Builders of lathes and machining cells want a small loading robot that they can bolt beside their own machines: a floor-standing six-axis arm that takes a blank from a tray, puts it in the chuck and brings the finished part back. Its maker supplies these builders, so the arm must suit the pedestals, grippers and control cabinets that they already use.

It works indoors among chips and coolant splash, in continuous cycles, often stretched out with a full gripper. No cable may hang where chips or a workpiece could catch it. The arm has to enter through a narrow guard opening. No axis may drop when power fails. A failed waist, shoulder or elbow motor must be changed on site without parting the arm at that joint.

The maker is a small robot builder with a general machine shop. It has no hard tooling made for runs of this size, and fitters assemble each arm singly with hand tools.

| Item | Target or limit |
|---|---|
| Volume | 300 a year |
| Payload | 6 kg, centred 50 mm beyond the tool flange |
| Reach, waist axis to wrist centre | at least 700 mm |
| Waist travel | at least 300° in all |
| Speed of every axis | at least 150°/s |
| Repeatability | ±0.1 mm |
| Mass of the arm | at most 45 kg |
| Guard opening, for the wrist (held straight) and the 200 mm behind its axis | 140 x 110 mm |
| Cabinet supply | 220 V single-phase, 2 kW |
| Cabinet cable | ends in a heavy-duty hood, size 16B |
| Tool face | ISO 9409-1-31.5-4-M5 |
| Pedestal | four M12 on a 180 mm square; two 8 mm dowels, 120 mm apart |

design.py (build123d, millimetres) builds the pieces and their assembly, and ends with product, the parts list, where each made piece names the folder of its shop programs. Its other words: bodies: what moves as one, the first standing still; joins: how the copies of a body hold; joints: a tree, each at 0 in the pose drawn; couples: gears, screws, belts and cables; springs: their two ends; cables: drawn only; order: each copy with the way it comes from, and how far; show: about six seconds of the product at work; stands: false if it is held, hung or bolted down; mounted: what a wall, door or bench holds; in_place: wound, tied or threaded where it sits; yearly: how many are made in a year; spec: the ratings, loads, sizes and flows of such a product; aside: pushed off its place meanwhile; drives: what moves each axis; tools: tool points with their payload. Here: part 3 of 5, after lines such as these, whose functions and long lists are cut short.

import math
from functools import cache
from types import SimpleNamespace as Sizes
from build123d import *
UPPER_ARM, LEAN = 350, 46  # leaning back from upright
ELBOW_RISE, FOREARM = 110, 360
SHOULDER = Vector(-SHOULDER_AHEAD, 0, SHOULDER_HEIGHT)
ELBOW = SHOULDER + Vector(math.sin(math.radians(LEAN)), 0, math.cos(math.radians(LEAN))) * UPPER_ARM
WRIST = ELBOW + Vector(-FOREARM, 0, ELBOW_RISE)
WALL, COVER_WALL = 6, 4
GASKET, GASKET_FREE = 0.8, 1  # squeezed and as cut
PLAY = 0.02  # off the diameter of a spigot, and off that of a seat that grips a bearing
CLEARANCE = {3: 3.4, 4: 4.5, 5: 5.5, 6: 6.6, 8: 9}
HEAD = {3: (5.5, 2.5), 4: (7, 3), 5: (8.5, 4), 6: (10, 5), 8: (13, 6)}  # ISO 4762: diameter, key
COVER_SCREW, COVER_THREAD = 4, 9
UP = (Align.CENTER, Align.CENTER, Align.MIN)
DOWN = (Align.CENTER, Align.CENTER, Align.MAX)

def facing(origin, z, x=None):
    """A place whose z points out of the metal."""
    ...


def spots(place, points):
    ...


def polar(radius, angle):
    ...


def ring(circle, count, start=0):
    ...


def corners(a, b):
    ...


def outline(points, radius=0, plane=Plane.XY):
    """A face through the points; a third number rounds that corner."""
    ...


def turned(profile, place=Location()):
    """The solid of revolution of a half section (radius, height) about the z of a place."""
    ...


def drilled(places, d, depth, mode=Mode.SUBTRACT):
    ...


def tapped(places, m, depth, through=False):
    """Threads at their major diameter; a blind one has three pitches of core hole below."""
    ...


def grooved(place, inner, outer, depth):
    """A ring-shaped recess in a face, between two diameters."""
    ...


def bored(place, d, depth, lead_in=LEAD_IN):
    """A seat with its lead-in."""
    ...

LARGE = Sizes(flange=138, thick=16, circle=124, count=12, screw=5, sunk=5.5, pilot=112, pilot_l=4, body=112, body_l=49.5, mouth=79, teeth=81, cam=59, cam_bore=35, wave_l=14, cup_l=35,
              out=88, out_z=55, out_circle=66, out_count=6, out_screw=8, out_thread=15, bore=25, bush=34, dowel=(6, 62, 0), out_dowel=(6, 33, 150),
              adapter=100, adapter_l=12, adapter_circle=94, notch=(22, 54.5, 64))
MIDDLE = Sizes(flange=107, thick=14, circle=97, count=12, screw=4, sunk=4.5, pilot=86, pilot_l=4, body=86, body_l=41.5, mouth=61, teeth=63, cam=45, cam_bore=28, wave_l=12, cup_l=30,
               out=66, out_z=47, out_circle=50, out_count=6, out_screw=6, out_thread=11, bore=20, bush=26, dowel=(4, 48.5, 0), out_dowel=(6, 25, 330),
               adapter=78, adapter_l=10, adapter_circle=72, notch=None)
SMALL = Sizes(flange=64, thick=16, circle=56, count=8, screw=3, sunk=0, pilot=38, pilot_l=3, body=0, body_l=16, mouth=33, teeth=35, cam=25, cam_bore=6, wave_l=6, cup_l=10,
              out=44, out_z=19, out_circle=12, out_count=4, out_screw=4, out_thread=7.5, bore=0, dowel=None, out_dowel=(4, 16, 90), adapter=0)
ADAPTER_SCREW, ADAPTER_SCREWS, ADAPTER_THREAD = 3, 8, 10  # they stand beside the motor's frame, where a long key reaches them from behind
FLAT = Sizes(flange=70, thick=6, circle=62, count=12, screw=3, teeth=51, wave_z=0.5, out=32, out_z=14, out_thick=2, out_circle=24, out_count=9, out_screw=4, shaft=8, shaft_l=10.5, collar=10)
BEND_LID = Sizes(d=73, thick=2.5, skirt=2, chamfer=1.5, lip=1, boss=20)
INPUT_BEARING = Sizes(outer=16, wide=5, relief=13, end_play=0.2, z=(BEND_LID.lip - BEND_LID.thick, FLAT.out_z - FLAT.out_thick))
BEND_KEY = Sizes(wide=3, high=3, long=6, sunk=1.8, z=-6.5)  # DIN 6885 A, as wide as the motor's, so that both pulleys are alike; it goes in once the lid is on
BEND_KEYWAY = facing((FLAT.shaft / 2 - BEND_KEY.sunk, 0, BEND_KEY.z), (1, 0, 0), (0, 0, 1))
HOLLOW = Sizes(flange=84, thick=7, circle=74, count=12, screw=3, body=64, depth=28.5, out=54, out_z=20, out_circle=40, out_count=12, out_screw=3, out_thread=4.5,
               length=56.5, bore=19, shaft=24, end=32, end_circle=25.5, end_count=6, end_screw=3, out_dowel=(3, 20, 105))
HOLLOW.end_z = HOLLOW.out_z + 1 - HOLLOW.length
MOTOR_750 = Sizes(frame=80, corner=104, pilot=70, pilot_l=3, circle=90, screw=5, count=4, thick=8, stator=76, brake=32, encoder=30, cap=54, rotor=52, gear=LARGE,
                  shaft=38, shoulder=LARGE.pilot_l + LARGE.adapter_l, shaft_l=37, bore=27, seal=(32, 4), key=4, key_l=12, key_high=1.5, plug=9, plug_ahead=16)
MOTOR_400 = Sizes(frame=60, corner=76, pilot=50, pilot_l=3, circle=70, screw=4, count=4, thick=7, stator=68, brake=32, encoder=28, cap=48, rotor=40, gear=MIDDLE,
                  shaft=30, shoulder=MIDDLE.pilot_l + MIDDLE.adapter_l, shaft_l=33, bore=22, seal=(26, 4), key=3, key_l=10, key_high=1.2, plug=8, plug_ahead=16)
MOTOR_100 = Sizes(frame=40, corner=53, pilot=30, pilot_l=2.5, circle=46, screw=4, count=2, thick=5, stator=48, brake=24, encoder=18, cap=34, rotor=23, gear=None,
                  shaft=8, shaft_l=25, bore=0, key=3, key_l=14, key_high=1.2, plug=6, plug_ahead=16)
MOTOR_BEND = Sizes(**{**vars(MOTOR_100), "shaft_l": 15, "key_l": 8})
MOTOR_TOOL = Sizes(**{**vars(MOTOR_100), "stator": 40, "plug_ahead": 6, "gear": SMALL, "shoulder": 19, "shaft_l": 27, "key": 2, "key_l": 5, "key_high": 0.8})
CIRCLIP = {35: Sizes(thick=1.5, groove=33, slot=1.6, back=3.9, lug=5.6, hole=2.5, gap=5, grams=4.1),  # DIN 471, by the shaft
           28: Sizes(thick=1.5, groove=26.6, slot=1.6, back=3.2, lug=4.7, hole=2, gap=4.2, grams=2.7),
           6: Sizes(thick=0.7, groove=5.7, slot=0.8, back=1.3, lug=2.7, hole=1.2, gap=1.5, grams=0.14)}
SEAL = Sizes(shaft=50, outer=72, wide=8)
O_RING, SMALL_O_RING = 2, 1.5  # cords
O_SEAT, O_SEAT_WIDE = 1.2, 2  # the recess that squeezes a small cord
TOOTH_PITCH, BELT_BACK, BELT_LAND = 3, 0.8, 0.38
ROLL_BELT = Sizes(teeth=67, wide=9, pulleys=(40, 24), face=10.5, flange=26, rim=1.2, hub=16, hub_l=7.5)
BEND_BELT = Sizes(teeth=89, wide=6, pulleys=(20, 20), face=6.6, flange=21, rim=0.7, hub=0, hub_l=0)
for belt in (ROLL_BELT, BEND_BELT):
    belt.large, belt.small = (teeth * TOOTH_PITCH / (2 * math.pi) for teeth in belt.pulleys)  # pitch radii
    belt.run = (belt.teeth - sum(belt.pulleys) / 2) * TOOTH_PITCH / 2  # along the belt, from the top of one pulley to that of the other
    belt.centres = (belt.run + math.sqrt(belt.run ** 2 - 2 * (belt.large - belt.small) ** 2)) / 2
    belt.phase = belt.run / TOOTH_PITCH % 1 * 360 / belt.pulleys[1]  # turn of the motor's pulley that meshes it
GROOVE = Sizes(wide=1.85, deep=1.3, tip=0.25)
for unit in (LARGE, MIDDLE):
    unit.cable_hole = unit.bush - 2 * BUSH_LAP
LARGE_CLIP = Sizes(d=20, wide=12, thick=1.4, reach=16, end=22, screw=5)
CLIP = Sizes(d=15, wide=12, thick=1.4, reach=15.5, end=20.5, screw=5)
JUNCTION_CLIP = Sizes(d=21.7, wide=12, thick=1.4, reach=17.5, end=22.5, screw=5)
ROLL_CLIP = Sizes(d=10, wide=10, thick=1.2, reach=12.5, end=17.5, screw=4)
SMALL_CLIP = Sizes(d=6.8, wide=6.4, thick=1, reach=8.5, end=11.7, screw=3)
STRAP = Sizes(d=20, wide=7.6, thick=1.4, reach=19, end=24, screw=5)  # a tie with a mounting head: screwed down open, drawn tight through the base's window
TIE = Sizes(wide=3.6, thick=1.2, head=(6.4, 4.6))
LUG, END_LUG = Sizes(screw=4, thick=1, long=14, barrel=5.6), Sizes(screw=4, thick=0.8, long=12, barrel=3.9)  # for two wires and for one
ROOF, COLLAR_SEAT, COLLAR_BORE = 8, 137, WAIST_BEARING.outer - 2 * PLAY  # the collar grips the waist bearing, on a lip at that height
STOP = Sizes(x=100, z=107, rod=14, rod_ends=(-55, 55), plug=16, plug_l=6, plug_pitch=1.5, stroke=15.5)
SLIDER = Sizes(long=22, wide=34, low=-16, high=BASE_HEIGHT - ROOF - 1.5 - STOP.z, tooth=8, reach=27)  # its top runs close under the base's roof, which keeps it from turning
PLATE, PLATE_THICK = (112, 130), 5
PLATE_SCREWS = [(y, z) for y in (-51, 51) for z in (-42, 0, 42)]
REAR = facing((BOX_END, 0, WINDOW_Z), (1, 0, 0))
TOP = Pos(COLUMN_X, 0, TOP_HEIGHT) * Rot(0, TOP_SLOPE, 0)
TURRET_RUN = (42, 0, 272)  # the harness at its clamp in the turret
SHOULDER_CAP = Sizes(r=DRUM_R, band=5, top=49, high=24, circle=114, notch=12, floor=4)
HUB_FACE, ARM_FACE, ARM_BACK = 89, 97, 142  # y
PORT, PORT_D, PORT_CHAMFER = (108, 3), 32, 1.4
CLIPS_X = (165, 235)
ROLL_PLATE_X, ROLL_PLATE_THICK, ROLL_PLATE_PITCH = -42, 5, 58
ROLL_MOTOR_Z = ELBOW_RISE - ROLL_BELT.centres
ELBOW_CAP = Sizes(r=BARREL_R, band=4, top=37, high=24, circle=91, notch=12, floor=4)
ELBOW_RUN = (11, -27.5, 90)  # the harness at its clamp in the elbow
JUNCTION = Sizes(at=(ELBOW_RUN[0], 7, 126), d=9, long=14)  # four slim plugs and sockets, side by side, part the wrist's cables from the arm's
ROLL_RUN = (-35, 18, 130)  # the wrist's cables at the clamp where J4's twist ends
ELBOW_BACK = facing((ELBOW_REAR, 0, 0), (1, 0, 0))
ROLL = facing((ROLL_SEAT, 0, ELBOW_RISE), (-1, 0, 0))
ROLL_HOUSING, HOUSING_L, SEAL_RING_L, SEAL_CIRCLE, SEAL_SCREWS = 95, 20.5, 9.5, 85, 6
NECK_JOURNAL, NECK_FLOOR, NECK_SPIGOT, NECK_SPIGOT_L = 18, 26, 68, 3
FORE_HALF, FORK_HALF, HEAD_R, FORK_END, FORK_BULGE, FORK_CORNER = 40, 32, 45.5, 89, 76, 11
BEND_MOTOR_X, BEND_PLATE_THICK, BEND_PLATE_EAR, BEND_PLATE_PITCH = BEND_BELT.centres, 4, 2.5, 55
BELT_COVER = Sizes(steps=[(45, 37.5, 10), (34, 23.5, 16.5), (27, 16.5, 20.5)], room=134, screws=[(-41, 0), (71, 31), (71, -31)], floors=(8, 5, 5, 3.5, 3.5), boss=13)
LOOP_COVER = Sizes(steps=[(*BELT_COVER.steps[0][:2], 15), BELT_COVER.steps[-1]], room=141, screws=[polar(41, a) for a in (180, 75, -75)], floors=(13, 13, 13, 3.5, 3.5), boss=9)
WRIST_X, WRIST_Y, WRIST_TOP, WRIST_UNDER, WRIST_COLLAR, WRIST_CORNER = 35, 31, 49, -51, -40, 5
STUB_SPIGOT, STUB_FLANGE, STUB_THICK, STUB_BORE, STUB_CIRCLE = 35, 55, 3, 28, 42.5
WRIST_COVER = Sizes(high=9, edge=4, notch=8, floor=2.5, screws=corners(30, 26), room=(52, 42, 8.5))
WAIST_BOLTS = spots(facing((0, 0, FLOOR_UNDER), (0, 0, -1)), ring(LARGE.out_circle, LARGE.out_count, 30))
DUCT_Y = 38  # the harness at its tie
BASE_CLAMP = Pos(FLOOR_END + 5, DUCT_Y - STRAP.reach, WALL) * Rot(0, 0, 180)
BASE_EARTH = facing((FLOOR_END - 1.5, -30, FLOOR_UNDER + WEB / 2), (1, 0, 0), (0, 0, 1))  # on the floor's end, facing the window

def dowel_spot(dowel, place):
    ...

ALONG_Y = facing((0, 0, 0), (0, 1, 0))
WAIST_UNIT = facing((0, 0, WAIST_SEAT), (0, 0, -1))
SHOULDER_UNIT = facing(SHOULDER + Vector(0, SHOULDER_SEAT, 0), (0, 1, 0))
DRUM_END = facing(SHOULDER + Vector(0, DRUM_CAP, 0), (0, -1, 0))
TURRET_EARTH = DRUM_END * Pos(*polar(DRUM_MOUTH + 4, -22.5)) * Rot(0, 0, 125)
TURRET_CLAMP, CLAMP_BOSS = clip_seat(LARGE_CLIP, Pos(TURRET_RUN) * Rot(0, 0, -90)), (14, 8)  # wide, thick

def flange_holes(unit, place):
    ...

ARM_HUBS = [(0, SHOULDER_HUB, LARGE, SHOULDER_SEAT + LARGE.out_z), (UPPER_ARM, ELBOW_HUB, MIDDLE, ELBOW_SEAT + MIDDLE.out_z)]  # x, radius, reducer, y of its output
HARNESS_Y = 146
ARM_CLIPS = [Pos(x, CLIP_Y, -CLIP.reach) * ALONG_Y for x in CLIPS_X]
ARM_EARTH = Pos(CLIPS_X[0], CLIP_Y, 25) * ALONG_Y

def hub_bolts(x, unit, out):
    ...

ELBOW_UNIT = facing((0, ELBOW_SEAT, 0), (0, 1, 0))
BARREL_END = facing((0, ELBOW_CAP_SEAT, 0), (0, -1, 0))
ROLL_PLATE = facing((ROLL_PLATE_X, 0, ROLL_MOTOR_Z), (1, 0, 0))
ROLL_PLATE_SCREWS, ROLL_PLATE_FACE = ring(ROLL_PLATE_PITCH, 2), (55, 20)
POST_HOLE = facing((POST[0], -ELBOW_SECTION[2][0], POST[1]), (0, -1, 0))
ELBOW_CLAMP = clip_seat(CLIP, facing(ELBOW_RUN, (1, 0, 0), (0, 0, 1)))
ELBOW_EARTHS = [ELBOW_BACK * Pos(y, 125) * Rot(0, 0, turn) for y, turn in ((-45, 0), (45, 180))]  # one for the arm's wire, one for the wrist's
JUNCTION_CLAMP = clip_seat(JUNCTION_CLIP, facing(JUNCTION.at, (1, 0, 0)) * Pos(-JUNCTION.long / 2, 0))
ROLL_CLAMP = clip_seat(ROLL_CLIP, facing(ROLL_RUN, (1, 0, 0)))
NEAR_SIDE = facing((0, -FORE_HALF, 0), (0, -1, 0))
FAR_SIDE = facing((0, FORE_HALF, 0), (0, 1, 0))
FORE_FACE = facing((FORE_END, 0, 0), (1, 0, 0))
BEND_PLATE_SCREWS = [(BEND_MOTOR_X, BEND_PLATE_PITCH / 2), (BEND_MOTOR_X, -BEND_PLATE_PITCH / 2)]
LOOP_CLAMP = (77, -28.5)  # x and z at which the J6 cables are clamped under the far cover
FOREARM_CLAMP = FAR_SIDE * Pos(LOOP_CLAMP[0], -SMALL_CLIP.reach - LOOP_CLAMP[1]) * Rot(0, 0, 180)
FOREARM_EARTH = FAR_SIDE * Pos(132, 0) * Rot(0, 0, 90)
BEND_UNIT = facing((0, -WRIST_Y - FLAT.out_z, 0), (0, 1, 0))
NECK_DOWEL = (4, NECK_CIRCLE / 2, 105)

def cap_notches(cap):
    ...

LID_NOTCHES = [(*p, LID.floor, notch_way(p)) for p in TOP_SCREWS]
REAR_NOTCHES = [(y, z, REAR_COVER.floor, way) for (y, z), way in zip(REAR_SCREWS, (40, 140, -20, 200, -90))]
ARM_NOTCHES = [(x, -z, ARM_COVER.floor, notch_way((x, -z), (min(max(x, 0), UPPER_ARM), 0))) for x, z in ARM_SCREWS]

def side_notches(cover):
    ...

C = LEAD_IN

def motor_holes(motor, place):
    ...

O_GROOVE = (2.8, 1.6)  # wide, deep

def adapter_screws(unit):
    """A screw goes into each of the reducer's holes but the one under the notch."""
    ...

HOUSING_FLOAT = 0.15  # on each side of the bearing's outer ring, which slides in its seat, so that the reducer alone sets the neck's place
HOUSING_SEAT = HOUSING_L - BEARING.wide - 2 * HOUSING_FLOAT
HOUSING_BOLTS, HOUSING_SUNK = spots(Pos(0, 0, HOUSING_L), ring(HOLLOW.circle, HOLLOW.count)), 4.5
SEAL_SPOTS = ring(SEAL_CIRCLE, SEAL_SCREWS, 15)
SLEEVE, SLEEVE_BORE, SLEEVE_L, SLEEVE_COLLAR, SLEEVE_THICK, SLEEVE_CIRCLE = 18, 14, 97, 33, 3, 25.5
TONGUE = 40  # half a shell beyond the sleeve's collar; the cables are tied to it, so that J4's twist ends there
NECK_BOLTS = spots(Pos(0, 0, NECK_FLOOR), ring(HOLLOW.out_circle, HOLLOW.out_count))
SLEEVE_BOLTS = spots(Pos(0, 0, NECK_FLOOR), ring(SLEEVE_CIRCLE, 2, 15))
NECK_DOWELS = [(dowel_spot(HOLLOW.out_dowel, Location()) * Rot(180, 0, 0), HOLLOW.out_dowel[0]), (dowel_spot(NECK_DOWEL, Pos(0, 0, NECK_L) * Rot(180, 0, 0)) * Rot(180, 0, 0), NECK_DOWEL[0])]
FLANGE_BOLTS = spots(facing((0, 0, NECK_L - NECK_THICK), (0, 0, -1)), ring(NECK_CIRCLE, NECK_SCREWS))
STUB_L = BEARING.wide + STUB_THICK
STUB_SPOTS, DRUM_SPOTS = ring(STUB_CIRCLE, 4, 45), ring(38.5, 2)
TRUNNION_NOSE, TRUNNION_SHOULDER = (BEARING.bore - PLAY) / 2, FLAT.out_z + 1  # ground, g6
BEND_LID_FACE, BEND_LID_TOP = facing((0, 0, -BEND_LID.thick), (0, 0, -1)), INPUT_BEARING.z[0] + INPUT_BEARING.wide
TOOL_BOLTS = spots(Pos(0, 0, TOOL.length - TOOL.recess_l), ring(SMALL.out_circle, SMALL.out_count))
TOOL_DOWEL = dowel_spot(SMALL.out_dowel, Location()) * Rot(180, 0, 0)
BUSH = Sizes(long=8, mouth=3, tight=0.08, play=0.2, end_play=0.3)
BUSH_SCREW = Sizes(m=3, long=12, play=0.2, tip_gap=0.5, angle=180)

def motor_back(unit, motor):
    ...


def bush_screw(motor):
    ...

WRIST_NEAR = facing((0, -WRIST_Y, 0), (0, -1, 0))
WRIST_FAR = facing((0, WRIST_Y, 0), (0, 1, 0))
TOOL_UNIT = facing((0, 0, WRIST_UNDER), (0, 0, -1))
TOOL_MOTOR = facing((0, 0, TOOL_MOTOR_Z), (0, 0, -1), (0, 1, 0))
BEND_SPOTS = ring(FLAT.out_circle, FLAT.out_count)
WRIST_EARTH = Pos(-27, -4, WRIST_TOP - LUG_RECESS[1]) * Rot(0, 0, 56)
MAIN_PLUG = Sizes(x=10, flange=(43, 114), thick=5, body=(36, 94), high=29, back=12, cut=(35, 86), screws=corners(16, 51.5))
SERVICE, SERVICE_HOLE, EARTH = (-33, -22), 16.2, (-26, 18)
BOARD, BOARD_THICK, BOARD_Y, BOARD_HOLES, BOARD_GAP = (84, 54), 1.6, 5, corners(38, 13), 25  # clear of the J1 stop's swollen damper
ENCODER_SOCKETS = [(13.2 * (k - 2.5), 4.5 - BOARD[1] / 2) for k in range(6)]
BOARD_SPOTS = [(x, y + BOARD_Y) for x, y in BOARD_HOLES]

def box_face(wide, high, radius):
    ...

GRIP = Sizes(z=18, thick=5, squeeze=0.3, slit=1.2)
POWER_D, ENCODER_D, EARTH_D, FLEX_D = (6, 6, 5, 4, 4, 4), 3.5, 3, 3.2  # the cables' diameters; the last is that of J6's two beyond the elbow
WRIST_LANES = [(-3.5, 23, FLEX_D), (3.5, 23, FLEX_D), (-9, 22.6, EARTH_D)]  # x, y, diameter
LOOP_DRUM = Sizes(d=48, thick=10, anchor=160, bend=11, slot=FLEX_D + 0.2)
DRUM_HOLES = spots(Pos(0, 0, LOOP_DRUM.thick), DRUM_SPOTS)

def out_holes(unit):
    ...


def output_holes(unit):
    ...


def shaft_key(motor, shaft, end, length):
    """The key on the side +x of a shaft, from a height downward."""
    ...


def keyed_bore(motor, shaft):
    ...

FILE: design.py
def make_flat_cup():
    cup, bore, floor = FLAT.teeth / 2, INPUT_BEARING.outer / 2, FLAT.out_z - FLAT.out_thick
    with BuildPart() as flexspline:
        add(turned([(cup - 1, FLAT.wave_z), (cup, FLAT.wave_z), (cup, floor + 1), (FLAT.out / 2, floor + 1), (FLAT.out / 2, FLAT.out_z), (bore, FLAT.out_z), (bore, floor), (cup - 1, floor)]))
        drilled(out_holes(FLAT), CLEARANCE[FLAT.out_screw], FLAT.out_thick)
    return flexspline.part


def make_bend_key():
    with BuildPart() as key:
        with BuildSketch():
            SlotOverall(BEND_KEY.long, BEND_KEY.wide)
        extrude(amount=BEND_KEY.high)
    return key.part


def make_flat_input():
    """The cam on its shaft, dished round the lid's bearing."""
    r, collar, dish, cam = (FLAT.shaft - PLAY) / 2, FLAT.collar / 2, BEND_LID.boss / 2 + 0.5, FLAT.teeth / 2 - 1.3
    web, far = BEND_LID_TOP + 0.5, INPUT_BEARING.z[1] - INPUT_BEARING.end_play
    with BuildPart() as wave:
        add(turned([(0, -FLAT.shaft_l), (r, -FLAT.shaft_l), (r, BEND_LID_TOP), (collar, BEND_LID_TOP), (collar, web), (dish, web), (dish, FLAT.wave_z), (cam, FLAT.wave_z), (cam, FLAT.thick),
                    (collar, FLAT.thick), (collar, far), (r, far), (r, far + INPUT_BEARING.wide), (0, far + INPUT_BEARING.wide)]))
        add(BEND_KEYWAY * make_bend_key(), mode=Mode.SUBTRACT)
    return wave.part


def make_hollow_case():
    unit = HOLLOW
    with BuildPart() as case:
        add(turned([(unit.shaft / 2 + 0.45, -unit.depth), (unit.body / 2 - 0.8, -unit.depth), (unit.body / 2, 0.8 - unit.depth), (unit.body / 2, 0), (unit.flange / 2, 0), (unit.flange / 2, unit.thick), (unit.body / 2, unit.thick),
                    (unit.body / 2, unit.out_z - 1.8), (unit.body / 2 - 0.8, unit.out_z - 1), (unit.out / 2 + 0.45, unit.out_z - 1), (unit.out / 2 + 0.45, 2), (unit.shaft / 2 + 0.45, 2)]))
        drilled(spots(Pos(0, 0, unit.thick), ring(unit.circle, unit.count)), 3.5, unit.thick)
    return case.part


def make_hollow_output():
    unit = HOLLOW
    with BuildPart() as output:
        add(turned([(unit.shaft / 2 + 0.45, 2.3), (unit.out / 2, 2.3), (unit.out / 2, unit.out_z - C), (unit.out / 2 - C, unit.out_z), (unit.shaft / 2 + 0.45, unit.out_z)]))
        output_holes(unit)
    return output.part


HOLLOW_END = facing((0, 0, HOLLOW.end_z), (0, 0, -1))


def make_hollow_input():
    unit = HOLLOW
    with BuildPart() as shaft:
        add(turned([(unit.bore / 2, unit.end_z), (unit.end / 2, unit.end_z), (unit.end / 2, -unit.depth - 0.4), (unit.shaft / 2, -unit.depth - 0.4), (unit.shaft / 2, unit.out_z + 1), (unit.bore / 2, unit.out_z + 1)]))
        drilled(spots(HOLLOW_END, ring(unit.end_circle, unit.end_count)), unit.end_screw, 4.5)
    return shaft.part


def motor_frame(motor, z, relieved):
    with BuildSketch(Plane.XY.offset(z)) as frame:
        Rectangle(motor.frame, motor.frame)
        Circle(motor.corner / 2, mode=Mode.INTERSECT)
        with Locations(*ring(motor.circle + 4 * relieved, 4 if relieved else motor.count, 45)):
            Circle(HEAD[motor.screw][0] / 2 + 2.6 if relieved else CLEARANCE[motor.screw] / 2, mode=Mode.SUBTRACT)
    return frame.sketch.face()


PLUG_L = (14, 10)


def motor_plugs(motor):
    """The front ends of the keyed plugs for power and encoder."""
    rear = motor.stator + motor.brake
    return Vector(motor.frame / 2 + motor.plug / 2, -motor.plug / 2 - 0.5, motor.plug_ahead - rear), Vector(motor.frame / 2 + motor.plug / 2, motor.plug / 2 + 0.5, -rear - 1)


def plug_block(motor, place, length):
    with Locations(place):
        Box(motor.plug, motor.plug, length, align=DOWN)
    with Locations(place + Vector(0, math.copysign(motor.plug / 2, place.Y), -2)):  # its latch
        Box(motor.plug / 2, 1.6, length / 2, align=DOWN)


def make_motor_stator(motor):
    with BuildPart() as stator:
        extrude(motor_frame(motor, -motor.thick, False), amount=motor.thick)
        extrude(motor_frame(motor, -motor.stator, True), amount=motor.stator - motor.thick)
        Cylinder(motor.pilot / 2, motor.pilot_l, align=UP)
        Hole(motor.shaft / 2 + 0.3)
        drilled([Pos(0, 0, -motor.thick - 6)], motor.rotor + 1, motor.stator - motor.thick - 12)
    return stator.part


def make_motor_brake(motor):
    with BuildPart() as brake:
        extrude(motor_frame(motor, -motor.stator - motor.brake, True), amount=motor.brake)
        drilled([Pos(0, 0, -motor.stator)], motor.shaft + 0.6, motor.brake)
        drilled([Pos(0, 0, -motor.stator - 4)], 0.7 * motor.frame, 3.6)
        plug_block(motor, motor_plugs(motor)[0], PLUG_L[0])
    return brake.part


def make_motor_encoder(motor):
    top, plug = -motor.stator - motor.brake, motor_plugs(motor)[1]
    with BuildPart() as encoder:
        add(turned([(0, top), (motor.cap / 2, top), (motor.cap / 2, top - motor.encoder + 2), (motor.cap / 2 - 2, top - motor.encoder), (0, top - motor.encoder)]))
        drilled([Pos(0, 0, top)], motor.cap - 6, motor.encoder - 8)
        if motor.bore:
            drilled([Pos(0, 0, top)], motor.gear.bush, motor.encoder)
            tapped([bush_screw(motor)], BUSH_SCREW.m, BUSH_SCREW.long, through=True)
        with Locations((motor.cap / 2 - 2, plug.Y, plug.Z)):
            Box(plug.X - motor.cap / 2 + 2, motor.plug, PLUG_L[1], align=(Align.MIN, Align.CENTER, Align.MAX))
        plug_block(motor, plug, PLUG_L[1])
    return encoder.part


def make_motor_rotor(motor):
    """Shaft with its key, magnets, brake disc and code disc."""
    rear = motor.stator + motor.brake
    with BuildPart() as rotor:
        drilled([Pos(0, 0, motor.shaft_l)], motor.shaft - PLAY, motor.shaft_l + rear + 6, Mode.ADD)
        drilled([Pos(0, 0, -motor.thick - 7)], motor.rotor, motor.stator - motor.thick - 14, Mode.ADD)
        drilled([Pos(0, 0, -motor.stator - 4.3)], 0.7 * motor.frame - 2, 3, Mode.ADD)
        drilled([Pos(0, 0, -rear - 4)], motor.cap - 9, 2, Mode.ADD)
        if unit := motor.gear:
            clip, cam_end = CIRCLIP[unit.cam_bore], motor.shoulder + unit.wave_l
            grooved(Pos(0, 0, motor.shaft_l), unit.cam_bore - PLAY, motor.shaft, motor.shaft_l - motor.shoulder)
            grooved(Pos(0, 0, cam_end + clip.slot), clip.groove, motor.shaft, clip.slot)
            shaft_key(motor, unit.cam_bore, cam_end - (unit.wave_l - motor.key_l) / 2, motor.key_l)
        else:
            shaft_key(motor, motor.shaft, motor.shaft_l - 1, motor.key_l)
        if motor.bore:
            Hole(motor.bore / 2)
            drilled([Pos(0, 0, motor.shaft_l)], *motor.seal)
    return rotor.part


def make_circlip(shaft):
    clip = CIRCLIP[shaft]
    inner, across = clip.groove / 2, clip.gap / 2 + clip.hole
    with BuildPart() as circlip:
        with BuildSketch():
            with Locations((0, 0.2 * clip.back)):
                Circle(inner + 0.8 * clip.back)
            with Locations((0, -0.6 * inner)):
                Rectangle(clip.gap + 4 * clip.hole, inner + clip.lug, align=(Align.CENTER, Align.MAX))
            Circle(inner + clip.lug, mode=Mode.INTERSECT)
            Circle(inner, mode=Mode.SUBTRACT)
            Rectangle(clip.gap, inner + 2 * clip.lug, align=(Align.CENTER, Align.MAX), mode=Mode.SUBTRACT)
            with Locations(*((x, -math.sqrt((inner + clip.lug - clip.hole) ** 2 - across ** 2)) for x in (across, -across))):
                Circle(clip.hole / 2, mode=Mode.SUBTRACT)
        extrude(amount=clip.thick)
    return circlip.part


def bearing_ring(size, inner, outer):
    with BuildPart() as race:
        with BuildSketch(Plane.XZ):
            with Locations(((inner + outer) / 4, size.wide / 2)):
                Rectangle((outer - inner) / 2, size.wide)
            chamfer(vertices(), 0.28)
            with Locations((size.circle / 2, size.wide / 2)):
                Circle(size.ball * 0.52, mode=Mode.SUBTRACT)
        revolve(axis=Axis.Z)
    return race.part


def make_bearing_outer(size):
    return bearing_ring(size, size.circle + size.ball * 0.6, size.outer)


def make_bearing_inner(size):
    return bearing_ring(size, size.bore, size.circle - size.ball * 0.6)


def make_bearing_balls(size):
    with BuildPart() as balls:
        with BuildSketch(Plane.XZ):
            with Locations((size.circle / 2, size.wide / 2 + size.ball * 0.2)):
                Rectangle(size.ball * 0.35, size.ball * 0.8)
        revolve(axis=Axis.Z)
        with Locations((0, 0, size.wide / 2)):
            with PolarLocations(size.circle / 2, size.count):
                Sphere(size.ball / 2)
    return balls.part


def make_shaft_seal():
    r, high, wide = SEAL.shaft / 2, (SEAL.outer - SEAL.shaft) / 2, SEAL.wide
    case = [(0.93, 0), (1, 0.1), (1, 0.9), (0.93, 1), (0.76, 1), (0.72, 0.95), (0.72, 0.28)]
    lip = [(0.3, 0.28), (0.25, 0.42), (0.36, 0.6), (0.36, 0.88), (0.3, 0.95), (0.23, 0.95), (0, 0.72), (0.2, 0.28), (0.22, 0)]
    with BuildPart() as seal:
        add(turned([*((r + a * high, b * wide) for a, b in case), *((r + a * wide, b * wide) for a, b in lip)]))
    return seal.part


def make_o_ring(bore, cord=O_RING):
    with BuildPart() as o_ring:
        Torus((bore + cord) / 2, cord / 2)
    return o_ring.part


def pulley_screws(belt):
    """A key drives the pulley; the set screws hold it along the shaft. They sit in the hub, or in the teeth if there is none."""
    z = belt.rim + belt.face + belt.rim + belt.hub_l / 2 if belt.hub else belt.rim + belt.face / 2
    return [Rot(0, 0, turn) * facing(((MOTOR_100.shaft - PLAY) / 2 + 3, 0, z), (1, 0, 0)) for turn in (90, 180)]


def toothed(teeth, z=0):
    """The section of an HTD pulley: round-bottomed grooves between rounded tips."""
    outside = teeth * TOOTH_PITCH / (2 * math.pi) - BELT_LAND
    with BuildSketch(Plane.XY.offset(z)) as rim:
        Circle(outside)
        with PolarLocations(outside, teeth):
            SlotOverall(2 * GROOVE.deep, GROOVE.wide, mode=Mode.SUBTRACT)
        fillet([tip for tip in rim.vertices() if math.hypot(tip.X, tip.Y) > outside - 0.01], GROOVE.tip)
    return rim.sketch.face()


def make_pulley(belt):
    top = belt.face + 2 * belt.rim
    with BuildPart() as pulley:
        extrude(toothed(belt.pulleys[1]), amount=top)
        drilled([Pos(0, 0, belt.rim), Pos(0, 0, top)], belt.flange, belt.rim, Mode.ADD)
        if belt.hub:
            drilled([Pos(0, 0, top + belt.hub_l)], belt.hub, belt.hub_l, Mode.ADD)
        keyed_bore(MOTOR_100, MOTOR_100.shaft)
        drilled([screw * Pos(0, 0, 4) for screw in pulley_screws(belt)], 3, 8)
    return pulley.part


# The hobbed pulley of the J4 reducer, which its maker bores, recesses and drills to order: z = 0 bears on the input shaft's end
PULLEY_SKIRT, PULLEY_THICK = 3, 12
PULLEY_BOLTS = spots(Pos(0, 0, PULLEY_THICK), ring(HOLLOW.end_circle, HOLLOW.end_count))


def make_roll_reducer_pulley():
    with BuildPart() as pulley:
        extrude(toothed(ROLL_BELT.pulleys[0], -PULLEY_SKIRT), amount=PULLEY_SKIRT + PULLEY_THICK)
        Hole(HOLLOW.bore / 2)
        bored(facing((0, 0, -PULLEY_SKIRT), (0, 0, -1)), HOLLOW.end + 2 * PLAY, PULLEY_SKIRT)
        drilled(PULLEY_BOLTS, CLEARANCE[HOLLOW.end_screw], PULLEY_THICK)
    return pulley.part


def make_belt(belt):
    """Round its pulleys at x = 0 and x = centres, the width centred on z = 0."""
    length, lean = belt.teeth * TOOTH_PITCH, math.asin((belt.large - belt.small) / belt.centres)
    wrap, span = belt.large * (math.pi / 2 + lean), belt.centres * math.cos(lean)

    def point(s, h):
        """s along the pitch line from the back of the reducer's pulley, either way round, and h outside it."""
        s = math.remainder(s, length)
        turn = min(abs(s), wrap) / belt.large + max(abs(s) - wrap - span, 0) / belt.small
        across = min(max(abs(s) - wrap, 0) / span, 1)
        radius = belt.large + (belt.small - belt.large) * across + h
        return belt.centres * across - radius * math.cos(turn), math.copysign(radius * math.sin(turn), s)

    tooth = [(-0.9, 0), (-0.5, 1), (0.5, 1), (0.9, 0)]
    with BuildPart() as band:
        with BuildSketch():
            with BuildLine():
                for end, middle, side in ((wrap, 0, 1), (wrap + span, length / 2, -1)):
                    ThreePointArc(*(point(s, BELT_BACK) for s in (end, middle, -end)))
                    Line(*(point(side * s, BELT_BACK) for s in (wrap, wrap + span)))
            make_face()
            add(Face(Wire.make_polygon([point(k * TOOTH_PITCH + u, -BELT_LAND - deep) for k in range(belt.teeth) for u, deep in tooth][::-1])), mode=Mode.SUBTRACT)
        extrude(amount=belt.wide / 2, both=True)
    return band.part


def make_main_connector():
    plug = MAIN_PLUG
    with BuildPart() as housing:
        extrude(box_face(*plug.flange, 4), amount=plug.thick)
        extrude(box_face(*plug.body, 4), amount=plug.high)
        extrude(box_face(plug.cut[0] - 3, plug.cut[1] - 6, 2), amount=-plug.back)
        with BuildSketch(Plane.XY.offset(plug.high)):
            RectangleRounded(plug.body[0] - 5, plug.body[1] - 5, 2)
            Rectangle(plug.body[0] - 10, plug.body[1] - 18, mode=Mode.SUBTRACT)
        extrude(amount=-14, mode=Mode.SUBTRACT)
        with BuildSketch(Plane.XY.offset(plug.high)):
            with GridLocations(4, 6, 6, 12):
                Rectangle(2, 2)
        extrude(amount=-6, mode=Mode.SUBTRACT)
        drilled(spots(Pos(0, 0, plug.thick), plug.screws), CLEARANCE[4], plug.thick)
    return housing.part


LATCH_PIVOT, LATCH_L, LATCH_SWING = (32, 15), 38, (50, 58)


def make_connector_latch():
    """The stirrup lever at one end of the housing, about its pivot."""
    half = MAIN_PLUG.body[0] / 2
    with BuildPart() as latch:
        cheek = [(-6, -6, 5), (6, -6, 5), (7, LATCH_L / 2), (3, LATCH_L, 2), (-3, LATCH_L, 2), (-7, LATCH_L / 2)]
        extrude(outline(cheek, plane=Plane.YZ), amount=half + 2, both=True)
        Box(2 * half, 20, 2 * (LATCH_L - 11), mode=Mode.SUBTRACT)
    return latch.part


def make_service_socket():
    with BuildPart() as socket:
        add(turned([(0, -15), (8, -15), (8, 0), (10, 0), (10, 4), (6, 4), (6, -5), (4.2, -5), (4.2, 3), (0, 3)]))
    return socket.part


def make_hexagon(across, length, bore):
    """A nut or a standoff."""
    with BuildPart() as post:
        with BuildSketch():
            RegularPolygon(across / 2, 6, major_radius=False)
            Circle(bore / 2, mode=Mode.SUBTRACT)
        extrude(amount=length)
    return post.part


def make_lug(size):
    with BuildPart() as lug:
        with BuildSketch():
            Circle(size.screw)
            Rectangle(size.long, size.screw, align=(Align.MIN, Align.CENTER))
            Circle(size.screw / 2 + 0.15, mode=Mode.SUBTRACT)
        extrude(amount=size.thick)
        drilled([facing((size.long, 0, size.barrel / 2 + 0.1), (1, 0, 0))], size.barrel, size.long - 8, Mode.ADD)
    return lug.part


def make_port_plug():
    with BuildPart() as plug:
        r = PORT_D / 2
        add(turned([(0, -0.5), (r + 0.15, -0.5), (r + 0.15, -WALL - 0.2), (r + 1, -WALL - 0.2), (r - 1, -WALL - 3), (r - 3, -WALL - 3), (r - 3, -3), (0, -3)]))
    return plug.part


def make_p_clip(size):
    """The screw stands at the origin, the harness runs along x."""
    with BuildPart() as clip:
        with BuildSketch(Plane.YZ):
            with Locations((-size.reach, size.d / 2 + size.thick)):
                Circle(size.d / 2 + size.thick)
            with Locations((-size.reach, 0)):
                Rectangle(size.end, 2 * size.thick, align=(Align.MIN, Align.MIN))
            with Locations((-size.reach, size.d / 2 + size.thick)):
                Circle(size.d / 2, mode=Mode.SUBTRACT)
        extrude(amount=size.wide / 2, both=True)
        Hole(size.screw / 2 + 0.15)
    return clip.part


TIE_HUG = 4.2  # how far the tied cables stand out of the sleeve's tongue


def make_cable_tie():
    with BuildPart() as tie:
        with BuildSketch():
            for grow, mode in ((TIE.thick, Mode.ADD), (0, Mode.SUBTRACT)):
                r = SLEEVE / 2 + grow
                with BuildLine():
                    CenterArc((0, 0), r, 90, 180)
                    Polyline((0, -r), (TIE_HUG + grow, -r / 2), (TIE_HUG + grow, r / 2), (0, r))
                make_face(mode=mode)
            with Locations((TIE_HUG + TIE.thick, 0)):
                Rectangle(*TIE.head[::-1], align=(Align.MIN, Align.CENTER))
        extrude(amount=TIE.wide / 2, both=True)
    return tie.part


def make_junction_half(align):
    """The socket, below z = 0, or the plug, above it; key and latch lie within the round."""
    with BuildPart() as shell:
        Cylinder(JUNCTION.d / 2, JUNCTION.long, align=align)
        chamfer(shell.edges().filter_by(GeomType.CIRCLE), C)
    return shell.part


# ================================================================ where everything stands
ARM = Pos(SHOULDER) * Rot(0, LEAN - 90, 0)
BOX, FORK = Pos(ELBOW), Pos(WRIST)
ON_GASKET, IN_GAP = Pos(0, 0, GASKET), Pos(0, 0, (GASKET - GASKET_FREE) / 2)
ARM_SEAT, WRIST_SEAT = ARM * Pos(0, ARM_BACK, 0) * ALONG_Y, FORK * Pos(0, 0, WRIST_TOP)
SIDES = [FORK * NEAR_SIDE, FORK * FAR_SIDE]


def direct_drive(unit, motor, seat, output_turn, plug_turn):
    """A reducer on its seat with the motor in line."""
    face = seat * Pos(0, 0, -motor.shoulder)
    return Sizes(unit=unit, motor=motor, seat=seat, output=seat * Rot(0, 0, output_turn), face=face * Rot(0, 0, plug_turn), rotor=face,
                 o_ring=seat * Pos(0, 0, O_SEAT / 2 - unit.pilot_l), motor_o_ring=face * Pos(0, 0, O_GROOVE[1] / 2), lip_seal=face * Pos(0, 0, motor.shaft_l),
                 tube=seat * Pos(0, 0, unit.out_z - BUSH.long / 2), mouths=[seat * Pos(0, 0, unit.out_z), seat * Pos(0, 0, -motor_back(unit, motor)) * Rot(180, 0, 0)])


J1 = direct_drive(LARGE, MOTOR_750, WAIST_UNIT, 30, 90)
J2 = direct_drive(LARGE, MOTOR_750, SHOULDER_UNIT, 30 + LEAN - 90, -90)
J3 = direct_drive(MIDDLE, MOTOR_400, BOX * ELBOW_UNIT, 30 + LEAN - 90, 0)
J4 = Sizes(unit=HOLLOW, motor=MOTOR_100, seat=BOX * ROLL, face=BOX * facing((ROLL_PLATE_X + ROLL_PLATE_THICK, 0, ROLL_MOTOR_Z), (-1, 0, 0), (0, 0, 1)))
J5 = Sizes(unit=FLAT, motor=MOTOR_BEND, seat=FORK * BEND_UNIT, face=SIDES[0] * Pos(BEND_MOTOR_X, 0) * Rot(0, 0, 90))
J6 = Sizes(unit=SMALL, motor=MOTOR_TOOL, seat=FORK * TOOL_UNIT, face=FORK * TOOL_MOTOR, rotor=FORK * TOOL_MOTOR)
for drive in (J1, J2, J3, J6):
    drive.cam = drive.rotor * Pos(0, 0, drive.motor.shoulder)
    drive.groove = drive.cam * Pos(0, 0, drive.unit.wave_l)

HOUSING_AT = J4.seat * Pos(0, 0, HOLLOW.thick)
SEAL_RING_AT = HOUSING_AT * Pos(0, 0, HOUSING_L)
SEAL_AT = SEAL_RING_AT * Pos(0, 0, SEAL_RING_L) * Rot(180, 0, 0)
NECK_AT = J4.seat * Pos(0, 0, HOLLOW.out_z)
STUB_AT = FORK * WRIST_FAR
DRUM_AT = STUB_AT * Pos(0, 0, STUB_L)
BEARINGS = [HOUSING_AT * Pos(0, 0, HOUSING_SEAT + HOUSING_FLOAT), STUB_AT, J5.seat * Pos(0, 0, TRUNNION_SHOULDER)]
WAIST_BEARING_AT = Pos(0, 0, COLLAR_SEAT)
FLANGE_AT = J6.seat * Pos(0, 0, SMALL.out_z)
BEND_PLATE_AT = SIDES[0] * Pos(BEND_MOTOR_X, 0)
SLEEVE_AT = NECK_AT * Pos(0, 0, NECK_FLOOR)
TIE_AT = SLEEVE_AT * Pos(0, 0, SLEEVE_THICK + TONGUE - 6)
TOOL_O_RINGS_AT = [J6.seat * Pos(0, 0, -SMALL.pilot_l - O_SEAT / 2), J6.face * Pos(0, 0, O_SEAT / 2)]
STOP_AT = Pos(STOP.x, 0, STOP.z)
BUFFERS = [STOP_AT * facing((0, side * SLIDER.long / 2, 0), (0, side, 0)) for side in (1, -1)]
DOWELS_AT = {  # by diameter: the middle of each, in the face between its two pieces
    6: [*(dowel_spot(drive.unit.out_dowel, drive.output * Pos(0, 0, drive.unit.out_z)) for drive in (J1, J2, J3)), *(dowel_spot(LARGE.dowel, drive.seat) for drive in (J1, J2))],
    4: [dowel_spot(MIDDLE.dowel, J3.seat), FORK * dowel_spot(NECK_DOWEL, FORE_FACE), FLANGE_AT * TOOL_DOWEL],
    3: [NECK_AT * NECK_DOWELS[0][0]]}

ROLL_PULLEY_AT = J4.seat * HOLLOW_END
ROLL_BELT_AT = ROLL_PULLEY_AT * Pos(0, 0, PULLEY_THICK / 2) * Rot(0, 0, -90)
ROLL_MOTOR_PULLEY_AT = ROLL_BELT_AT * Pos(ROLL_BELT.centres, 0, -ROLL_BELT.face / 2 - ROLL_BELT.rim) * Rot(0, 0, ROLL_BELT.phase)
BEND_PULLEYS = [J5.seat * BEND_LID_FACE * Pos(x, 0, 0.3) * Rot(0, 0, turn) for x, turn in ((0, 0), (BEND_MOTOR_X, BEND_BELT.phase))]
J4.rotor = facing(J4.face.position, (-1, 0, 0), tuple(Plane(ROLL_MOTOR_PULLEY_AT).x_dir))
J5.rotor = BEND_PLATE_AT * Rot(0, 0, BEND_BELT.phase)
BEND_BELT_AT = BEND_PULLEYS[0] * Pos(0, 0, BEND_BELT.rim + BEND_BELT.face / 2)
SET_SCREWS = [pulley * screw for belt, pulley in ((ROLL_BELT, ROLL_MOTOR_PULLEY_AT), *((BEND_BELT, p) for p in BEND_PULLEYS)) for screw in pulley_screws(belt)]

PLATE_AT = REAR * ON_GASKET
PLATE_FACE, PLATE_BACK = PLATE_AT * Pos(0, 0, PLATE_THICK), PLATE_AT * Rot(0, 180, 0)
CONNECTOR_AT = PLATE_FACE * Pos(MAIN_PLUG.x, 0)
LATCHES = [CONNECTOR_AT * Rot(0, 0, turn) * Pos(0, *LATCH_PIVOT) * Rot(-swing, 0, 0) for turn, swing in zip((0, 180), LATCH_SWING)]
LUG_AT = PLATE_AT * Pos(*EARTH) * Rot(0, 180, 0) * Rot(0, 0, 90)
LINK_LUGS = {"base": BASE_EARTH, "turret": TURRET_EARTH, "upper arm": ARM * ARM_EARTH, "forearm": FORK * FOREARM_EARTH}
ELBOW_LUGS, WRIST_LUG = [BOX * place for place in ELBOW_EARTHS], FORK * WRIST_EARTH
CLIPS = [*(ARM * place for place in ARM_CLIPS), BOX * ELBOW_CLAMP]
JUNCTIONS = dict(zip(((6, 1), (6, 0), (5, 1), (5, 0)), spots(BOX * Pos(JUNCTION.at) * ALONG_Y, corners(JUNCTION.d / 2, JUNCTION.d / 2))))  # by axis and power (0) or encoder (1)
BOARD_AT = PLATE_BACK * Pos(0, BOARD_Y, BOARD_GAP)

# ================================================================ screws: class 12.9, set with medium thread locker; those of the earth lugs go in dry, on a serrated washer and bare metal
# The output screws are tightened to 30 N m (M8, 22 kN) and 12 N m (M6, 12 kN): their washers press the castings with 160 MPa, and friction alone carries 650 and 270 N m.
SCREWS = {}  # name: the places of the heads' undersides

def fasten(m, length, places, frame=Location(), lift=0, kind="Screw"):
    """Enters screws in the list and gives their names."""
    listed = SCREWS.setdefault(f"{kind} M{m}x{length}", [])
    listed += [frame * place * Pos(0, 0, lift) for place in places]
    return [f"{kind} M{m}x{length}-{k + 1}" for k in range(len(listed) - len(places), len(listed))]


def cover_screws(length, seat, notches, m=COVER_SCREW):
    return fasten(m, length, [Pos(*notch[:3]) for notch in notches], seat, GASKET)


def motor_screws(drive, length):
    motor = drive.motor
    return fasten(motor.screw, length, [hole * Rot(180, 0, 0) for hole in motor_holes(motor, Pos(0, 0, -motor.thick))], drive.face)


for drive, adapter_l in ((J1, 20), (J2, 20), (J3, 16)):
    unit = drive.unit
    drive.adapter_screws = fasten(ADAPTER_SCREW, adapter_l, adapter_screws(unit), drive.seat)
    drive.motor_screws = motor_screws(drive, 16)
    drive.bush_screw = fasten(BUSH_SCREW.m, BUSH_SCREW.long, [bush_screw(drive.motor)], drive.face)
    drive.case_screws = fasten(unit.screw, 20, flange_holes(unit, Pos(0, 0, unit.thick - unit.sunk)), drive.seat)
J1.output_screws = fasten(LARGE.out_screw, 25, WAIST_BOLTS, kind="Washer screw")
J2.output_screws = fasten(LARGE.out_screw, 25, hub_bolts(0, LARGE, ARM_HUBS[0][3]), ARM, kind="Washer screw")
J3.output_screws = fasten(MIDDLE.out_screw, 20, hub_bolts(UPPER_ARM, MIDDLE, ARM_HUBS[1][3]), ARM, kind="Washer screw")
J4.case_screws = fasten(HOLLOW.screw, 30, HOUSING_BOLTS, HOUSING_AT, -HOUSING_SUNK)
J4.output_screws = fasten(HOLLOW.out_screw, 30, NECK_BOLTS, NECK_AT)
J4.hub_screws = fasten(HOLLOW.end_screw, 16, PULLEY_BOLTS, ROLL_PULLEY_AT)
J4.motor_screws = motor_screws(J4, 10)
J4.plate_screws = fasten(5, 12, spots(ROLL_PLATE, ROLL_PLATE_SCREWS), BOX, ROLL_PLATE_THICK)
J5.case_screws = fasten(FLAT.screw, 16, flange_holes(FLAT, BEND_LID_FACE), J5.seat, kind="Countersunk screw")
J5.output_screws = fasten(FLAT.out_screw, 10, spots(WRIST_NEAR, BEND_SPOTS), FORK, FLAT.out_thick)
J5.motor_screws = motor_screws(J5, 10)
J5.plate_screws = fasten(3, 10, spots(SIDES[0], BEND_PLATE_SCREWS), lift=BEND_PLATE_EAR)
J6.case_screws = fasten(SMALL.screw, 25, flange_holes(SMALL, J6.seat), lift=SMALL.thick)
J6.output_screws = fasten(SMALL.out_screw, 12, TOOL_BOLTS, FLANGE_AT)
J6.motor_screws = motor_screws(J6, 16)
SEAL_RING_SCREWS = fasten(4, 16, spots(SEAL_RING_AT, SEAL_SPOTS), lift=SEAL_RING_L)
NECK_FLANGE_SCREWS = fasten(5, 16, FLANGE_BOLTS, NECK_AT)
STUB_SCREWS = fasten(3, 16, spots(STUB_AT, STUB_SPOTS), lift=STUB_L - STUB_THICK)
SLEEVE_SCREWS = fasten(3, 8, SLEEVE_BOLTS, NECK_AT, SLEEVE_THICK)
DRUM_SCREWS = fasten(3, 16, DRUM_HOLES, DRUM_AT, kind="Countersunk screw")
LOOP_CLAMP_SCREW = fasten(SMALL_CLIP.screw, 8, [FOREARM_CLAMP], FORK, 2 * SMALL_CLIP.thick)
JUNCTION_SCREW = fasten(JUNCTION_CLIP.screw, 10, [JUNCTION_CLAMP], BOX, 2 * JUNCTION_CLIP.thick)
ROLL_CLAMP_SCREW = fasten(ROLL_CLIP.screw, 10, [ROLL_CLAMP], BOX, 2 * ROLL_CLIP.thick)
CLIP_SCREWS = fasten(5, 10, CLIPS, lift=2 * CLIP.thick)
TURRET_CLAMP_SCREW = fasten(5, 10, [TURRET_CLAMP], lift=2 * LARGE_CLIP.thick)
BLANKING_SCREW = fasten(4, 6, [POST_HOLE], BOX)
LID_SCREWS = cover_screws(10, TOP, LID_NOTCHES)
SHOULDER_CAP_SCREWS = cover_screws(12, DRUM_END, cap_notches(SHOULDER_CAP))
ARM_COVER_SCREWS = cover_screws(12, ARM_SEAT, ARM_NOTCHES)
ELBOW_CAP_SCREWS = cover_screws(12, BOX * BARREL_END, cap_notches(ELBOW_CAP))
REAR_COVER_SCREWS = cover_screws(10, BOX * ELBOW_BACK, REAR_NOTCHES)
SIDE_COVER_SCREWS = [[name for notch, length in zip(side_notches(cover), lengths) for name in cover_screws(length, side, [notch])]
                     for side, cover, lengths in zip(SIDES, (BELT_COVER, LOOP_COVER), ((16, 12, 12, 10, 10), (20, 20, 20, 10, 10)))]
WRIST_COVER_SCREWS = cover_screws(10, WRIST_SEAT, [(*p, WRIST_COVER.floor) for p in WRIST_COVER.screws], 3)
PLATE_FIXING = fasten(COVER_SCREW, 12, spots(PLATE_FACE, PLATE_SCREWS))
CONNECTOR_SCREWS = fasten(4, 10, spots(CONNECTOR_AT, MAIN_PLUG.screws), lift=MAIN_PLUG.thick)
EARTH_SCREW = fasten(LUG.screw, 12, [LUG_AT], lift=LUG.thick, kind="Earth screw")
LUG_SCREWS = fasten(LUG.screw, 8, LINK_LUGS.values(), lift=LUG.thick, kind="Earth screw") + fasten(LUG.screw, 8, [*ELBOW_LUGS, WRIST_LUG], lift=END_LUG.thick, kind="Earth screw")
BASE_CLAMP_SCREW = fasten(5, 8, [BASE_CLAMP], lift=2 * STRAP.thick)
STANDOFF_SCREWS = fasten(3, 10, spots(PLATE_FACE, BOARD_SPOTS))
BOARD_SCREWS = fasten(3, 8, spots(BOARD_AT, BOARD_HOLES), lift=BOARD_THICK)


# ================================================================ harness
# Screened robot cables with thin fluoropolymer insulation, rated for 360 degrees of twist a metre either way and for flexing on 7.5 diameters.
# They are made up and tested on the bench and drawn in one by one, small end first: no plug or lug at that end is wider than 9 where it passes J3 (17.6) or J4 (14).
# They fill 45% of the J1 tube, 42% of the J3 tube and 30% of the J4 sleeve, lie loose and greased in them, and are clamped with each axis at the middle of its range.
# To change a hollow motor, the cables are unplugged and drawn back past it; then it comes out with its adapter and cam, and the joint stays bolted.
# That of J2 leaves by the shoulder cap; that of J1 by the turret cover, after J2's; that of J3 by the elbow cap, after J4's.
def at(frame, *point):
    return (frame * Pos(*point)).position


def beside(trunk, offset):
    """The corners of one core of a bundle: (body, point, radius of the bend), parallel to the trunk's."""
    way = (trunk[1][1] - trunk[0][1]).normalized()
    core = [(trunk[0][0], trunk[0][1] + offset, 0)]
    for (body, here, radius), (_, after, _) in zip(trunk[1:], trunk[2:]):
        on = (after - here).normalized()
        mitre = (way + on).normalized()
        inward = (on - way * on.dot(way)).normalized() if radius else Vector()
        core.append((body, here + offset - way * (offset.dot(mitre) / way.dot(mitre)), radius - offset.dot(inward)))
        offset, way = offset - mitre * (2 * offset.dot(mitre)), on
    return [*core, (trunk[-1][0], trunk[-1][1] + offset, 0)]


def cable(d, finish, corners):
    """A cable along straight runs and round bends."""
    through = []
    for k, (body, here, radius) in enumerate(corners):
        before, after = corners[max(k - 1, 0)][1], corners[min(k + 1, len(corners) - 1)][1]
        way, on = ((b - a).normalized() for a, b in ((before, here) if k else (here, after), (here, after) if k < len(corners) - 1 else (before, here)))
        half = math.radians(way.get_angle(on)) / 2
        if radius and half > 0.01:
            leg, middle = radius * math.tan(half), here + (on - way).normalized() * (radius / math.cos(half) - radius)
            through += [(body, here - way * leg, way), (body, middle, (way + on).normalized()), (body, here + on * leg, on)]
        else:
            through.append((body, here, way))
    return {"d": d, "finish": finish, "through": [[body, list(point), list(way)] for body, point, way in through]}


def plug_mouth(drive, which, side):
    """Where a cable enters the power (0) or the encoder plug (1) of a motor: from the shaft's side (0) or from behind (1)."""
    return at(drive.face, *(motor_plugs(drive.motor)[which] - Vector(0, 0, side * PLUG_L[which])))


def level(point, **to):
    return Vector(*(to.get(axis, value) for axis, value in zip("xyz", point)))


def bending(d, corners):
    """Corners (body, point) that a cable takes by itself, at its least radius."""
    return [(body, point, 3 * d + 0.2) for body, point, *_ in corners]


def on(body, frame, *points):
    return [(body, at(frame, *point)) for point in points]


# The bundle: J3's power cable in the middle, a ring round it, and as far as the turret the cables of J1 and J2 along one side.
RING, SIDE_SHIFT, WRIST_RING = 4.8, 2.9, 3.2
LAY = {(1, 0): (9.6, 18), (1, 1): (8.6, 47), (2, 0): (9.6, -18), (2, 1): (8.6, -47), (3, 0): (0, 0),  # axis, power (0) or encoder (1): radius, angle
       (3, 1): (RING, 0), "earth": (RING, 41), (4, 0): (RING, 84), (4, 1): (RING, 130), (6, 0): (RING, 176), (6, 1): (RING, 222), (5, 0): (RING, 268), (5, 1): (RING, 315)}
WRIST_LAY = {"earth": 0, (5, 0): 72, (5, 1): 148, (6, 0): 220, (6, 1): 290}
DUCT_Z, TURRET_Z, WIDE_BEND, BEND = WALL + STRAP.thick + STRAP.d / 2, TURRET_RUN[2] - SIDE_SHIFT, 21.5, 17
GREEN_YELLOW = "#9acd32 plastic"
SHOULDER_TURN, ELBOW_TURN = (at(drive.mouths[1], 0, 0, BEND + 0.5).Y for drive in (J2, J3))
CONTACTS = at(CONNECTOR_AT, -SIDE_SHIFT, -32, -MAIN_PLUG.back)
BASE_TIE = ("base", Vector(BASE_CLAMP.position.X, DUCT_Y - SIDE_SHIFT, DUCT_Z), 0)
SERVICE_RUN = Sizes(rear=132, front=88, side=-39.5, high=24)
SERVICE_LOOP = [  # once round the box from the tie to the connector; it lets the plate tilt out to the cell and the plugs
    BASE_TIE, *(("base", Vector(SERVICE_RUN.rear, y, DUCT_Z), WIDE_BEND) for y in (BASE_TIE[1].Y, SERVICE_RUN.side)),
    *(("base", Vector(SERVICE_RUN.front, y, SERVICE_RUN.high), WIDE_BEND) for y in (SERVICE_RUN.side, CONTACTS.Y)), ("base", CONTACTS, 0)]
DUCT_LOOP, TURRET_LOOP = (-60, 56), 45
TRUNK = {  # the middle of the bundle: body, corner, radius. Between tie and turret clamp, 580 mm are free to twist with J1: 295 degrees a metre
    "base tie": BASE_TIE,
    **{f"duct {k}": ("base", Vector(x, y, DUCT_Z), radius) for k, (x, y, radius) in enumerate(((55, BASE_TIE[1].Y, 40), (20, DUCT_LOOP[1], 40), (*DUCT_LOOP, 26), (DUCT_LOOP[0], SIDE_SHIFT, 26)))},
    "under waist": ("base", Vector(0, SIDE_SHIFT, DUCT_Z), WIDE_BEND),
    "over waist": ("turret", Vector(0, SIDE_SHIFT, TURRET_Z), BEND),
    "far side": ("turret", Vector(-4, TURRET_LOOP, TURRET_Z), WIDE_BEND),
    "far corner": ("turret", Vector(TURRET_RUN[0], TURRET_LOOP, TURRET_Z), WIDE_BEND),
    "turret clamp": ("turret", Vector(*TURRET_RUN[:2], TURRET_Z), 0),
    "near corner": ("turret", Vector(TURRET_RUN[0], -TURRET_LOOP, TURRET_Z), WIDE_BEND),
    "column": ("turret", Vector(-12, -TURRET_LOOP, TURRET_Z), BEND),
    "drum": ("turret", Vector(-31, -68, TURRET_Z), BEND),
    "shoulder cap": ("turret", Vector(-31, SHOULDER_TURN, TURRET_Z), BEND),
    "into shoulder": ("turret", level(SHOULDER, y=SHOULDER_TURN), BEND),
    "out of shoulder": ("upper arm", level(SHOULDER, y=HARNESS_Y), BEND),
    **{name: ("upper arm", at(ARM, x, HARNESS_Y, 0), 0) for name, x in (("first clip", CLIPS_X[0]), ("past the lug", CLIPS_X[0] + 26), ("between clips", CLIPS_X[0] + 50), ("second clip", CLIPS_X[1]))},
    "into elbow": ("upper arm", level(ELBOW, y=HARNESS_Y), BEND),
    "out of elbow": ("elbow", level(ELBOW, y=ELBOW_TURN), BEND),
    "elbow cap": ("elbow", at(BOX, ELBOW_RUN[0] + 6, ELBOW_TURN, 37.5), BEND),
    "barrel": ("elbow", at(BOX, *ELBOW_RUN[:2], 37), BEND),
    "elbow clamp": ("elbow", at(BOX, *ELBOW_RUN), 0),
    "box": ("elbow", at(BOX, *ELBOW_RUN[:2], ELBOW_RUN[2] + 9), BEND)}
ROLL_LOOP = Sizes(start=-28, rear=70, half=42, low=102)
WRIST_TRUNK = [  # from the tie in the neck, once round the elbow's box, to the clamp ahead of the junction: 500 mm are free to twist with J4, 340 degrees a metre
    ("forearm", at(TIE_AT, -1.5, 0, 0), 0), ("forearm", at(TIE_AT, -1.5, 0, -8), 40), ("forearm", SLEEVE_AT.position, 40),
    *(("elbow", at(BOX, *point), BEND) for point in ((ROLL_LOOP.start, 0, ELBOW_RISE), (ROLL_LOOP.start + 8, ROLL_LOOP.half, ROLL_LOOP.low), (ROLL_LOOP.rear, ROLL_LOOP.half, ROLL_LOOP.low),
                                                     (ROLL_LOOP.rear, -ROLL_LOOP.half, ROLL_LOOP.low), level(ROLL_RUN, y=-ROLL_LOOP.half))),
    ("elbow", at(BOX, *ROLL_RUN), 0), ("elbow", at(BOX, *level(ROLL_RUN, y=ROLL_LOOP.half)), BEND), ("elbow", at(BOX, ROLL_RUN[0] + BEND + 3, ROLL_LOOP.half, ROLL_RUN[2]), 0)]
# The cables of J6 and the wrist's earth wire cross J5 side by side, in a spiral under the far cover: from the clamp round the head, out into the band, and back onto the drum.
# J5's 230 degrees wind 103 mm on and off the drum, and the bight in the band travels half as far; 8 mm are to spare at the tight end. Nothing that moves bends on less than 25.6, 8 diameters.
LOOP = Sizes(outer=31, inner=(LOOP_DRUM.d + LOOP_DRUM.slot) / 2, bight=47.5, clamped=1.85)
LOOP_LAY = [(1, 120), (2, 0), (0, 240)]  # power, encoder and earth: the place in the stack, and the angle in the clamp


def in_bundle(trunk, core):
    return beside(trunk, Vector(0, *polar(*LAY[core])))


def along(core, first, last):
    """A core's corners between two places of the trunk."""
    names = list(TRUNK)
    return in_bundle(list(TRUNK.values()), core)[names.index(first):names.index(last) + 1]


def clockwise(centre, radius, start, sweep):
    """The two corners (x, z, radius) that take a cable along an arc."""
    return [(*(c + d for c, d in zip(centre, polar(radius / math.cos(math.radians(sweep / 4)), start - sweep * k / 4))), radius - 0.1) for k in (1, 3)]


def in_loop_clamp(k, x):
    y, z = polar(LOOP.clamped, LOOP_LAY[k][1])
    return LOOP_CLAMP[0] + x, FORE_HALF + SMALL_CLIP.thick + SMALL_CLIP.d / 2 + y, LOOP_CLAMP[1] + z


def wrist_loop(k):
    """From the clamp under the far cover to the grip in the wrist."""
    (lane_x, lane_y, d), drum, stacked = WRIST_LANES[k], LOOP_DRUM, LOOP_LAY[k][0] * FLEX_D
    y, bend = WRIST_Y + STUB_L + drum.slot / 2 + stacked, drum.bend + drum.slot / 2
    eye = polar(LOOP.inner - bend, drum.anchor)
    out, low = eye[0] + bend, eye[1] - 3 * FLEX_D - stacked
    arcs = {"forearm": [*clockwise((0, 0), LOOP.outer, 270, 180), *clockwise((LOOP.bight, (LOOP.outer - LOOP.inner) / 2), (LOOP.outer + LOOP.inner) / 2, 90, 180)],
            "wrist": [*clockwise((0, 0), LOOP.inner, 270, 270 - drum.anchor), *clockwise(eye, bend, drum.anchor, drum.anchor)]}
    lead = [(*corner, r) for corner, r in zip(on("forearm", FORK, in_loop_clamp(k, 0), in_loop_clamp(k, -8), (10, y, -LOOP.outer)), (0, 60, 60))]
    return [*lead, *((body, at(FORK, x, y, z), r) for body, bends in arcs.items() for x, z, r in bends),
            *bending(d, on("wrist", FORK, (out, y, low), (lane_x, lane_y, low))), ("wrist", at(FORK, lane_x, lane_y, GRIP.z + GRIP.thick / 2), 0)]


def tail(axis, which):
    """Where a motor's cable leaves the trunk, and its corners from there to the plug."""
    drive = (J1, J2, J3, J4)[axis - 1]
    front, rear = plug_mouth(drive, which, 0), plug_mouth(drive, which, 1)
    if axis == 1:
        corner, high = along((axis, which), "near corner", "near corner")[0][1], 238 + 8 * which
        return "near corner", [("turret", point) for point in (level(corner, z=high), level(rear, z=high), rear)]
    if axis == 2:
        turn = Vector(-34, -67, 301) if which else Vector(-34, -76, 293)
        return "column", [("turret", point) for point in (turn, level(rear, y=-80 if which else -82), rear)]
    if axis == 3:
        return "out of elbow", [("elbow", level(rear, y=ELBOW_TURN + 6 * (1 - which))), ("elbow", rear)]
    mouth, turn = (rear, rear + Vector(12, 0, 0)) if which else (front, front - Vector(26, 0, 0))
    return "box", [("elbow", level(turn, z=WRIST.Z)), ("elbow", turn), ("elbow", mouth)]


def sheathed(d, which, corners):
    return cable(d, "black rubber" if which else "orange plastic", corners)


def to_junction(run, core, d, side):
    """A core leaves its bundle for its own socket (-1) or plug (1)."""
    mouth = at(JUNCTIONS[core], 0, 0, side * JUNCTION.long)
    return [*run[:-1], *bending(d, [run[-1], ("elbow", level(mouth, y=run[-1][1].Y)), ("elbow", mouth)])]


def arm_cable(axis, which):
    """Power (0) from the connector, or encoder (1) from the board, to a motor or to the junction in the elbow."""
    core, d = (axis, which), ENCODER_D if which else POWER_D[axis - 1]
    start = in_bundle(SERVICE_LOOP, core)[:0:-1]
    if which:
        socket = at(BOARD_AT, *ENCODER_SOCKETS[axis - 1], BOARD_THICK + d / 2)
        start[:2] = bending(d, [("base", socket), ("base", socket - Vector(0, 0, 13)), start[1]])
    if axis > 4:
        return sheathed(d, which, to_junction([*start, *along(core, "base tie", "box")], core, d, -1))
    leaves, corners = tail(axis, which)
    *run, (body, last, _) = along(core, "base tie", leaves)
    if axis == 4:
        last = level(last, z=WRIST.Z)
    return sheathed(d, which, [*start, *run, *bending(d, [(body, last), *corners])])


def from_neck(core):
    return beside(WRIST_TRUNK, Vector(0, *polar(WRIST_RING, WRIST_LAY[core])))


def past_motor(core, d, lane, high):
    """From the tie in the neck on, above or below the J5 motor."""
    return bending(d, [("forearm", from_neck(core)[0][1] - Vector(14, 0, 0)), *on("forearm", FORK, (BEND_MOTOR_X + 30, lane, high))])


UNDER_MOTOR = -24  # the height at which cables pass below the J5 motor and out of its far window


def wrist_cable(axis, which):
    """From the junction in the elbow to the motor of J5 or J6."""
    core, front = (axis, which), plug_mouth((J5, J6)[axis - 5], which, 0)
    d = FLEX_D if axis == 6 else ENCODER_D if which else POWER_D[axis - 1]
    run = to_junction(from_neck(core), core, d, 1)[::-1]
    if axis == 5:
        lane = -2 - 6 * which
        return sheathed(d, which, [*run, *past_motor(core, d, lane, front.Z - WRIST.Z), *bending(d, [("forearm", level(front, y=lane)), ("forearm", front)])])
    lane, window, clamp = -4 + 6 * which, BEND_MOTOR_X - 4 + 5 * which, in_loop_clamp(which, 7)
    out = on("forearm", FORK, (window, lane, UNDER_MOTOR), (window, clamp[1], UNDER_MOTOR), clamp)
    return sheathed(d, which, [*run, *past_motor(core, d, lane, UNDER_MOTOR), *bending(d, out), *wrist_loop(which), ("wrist", front, 0)])
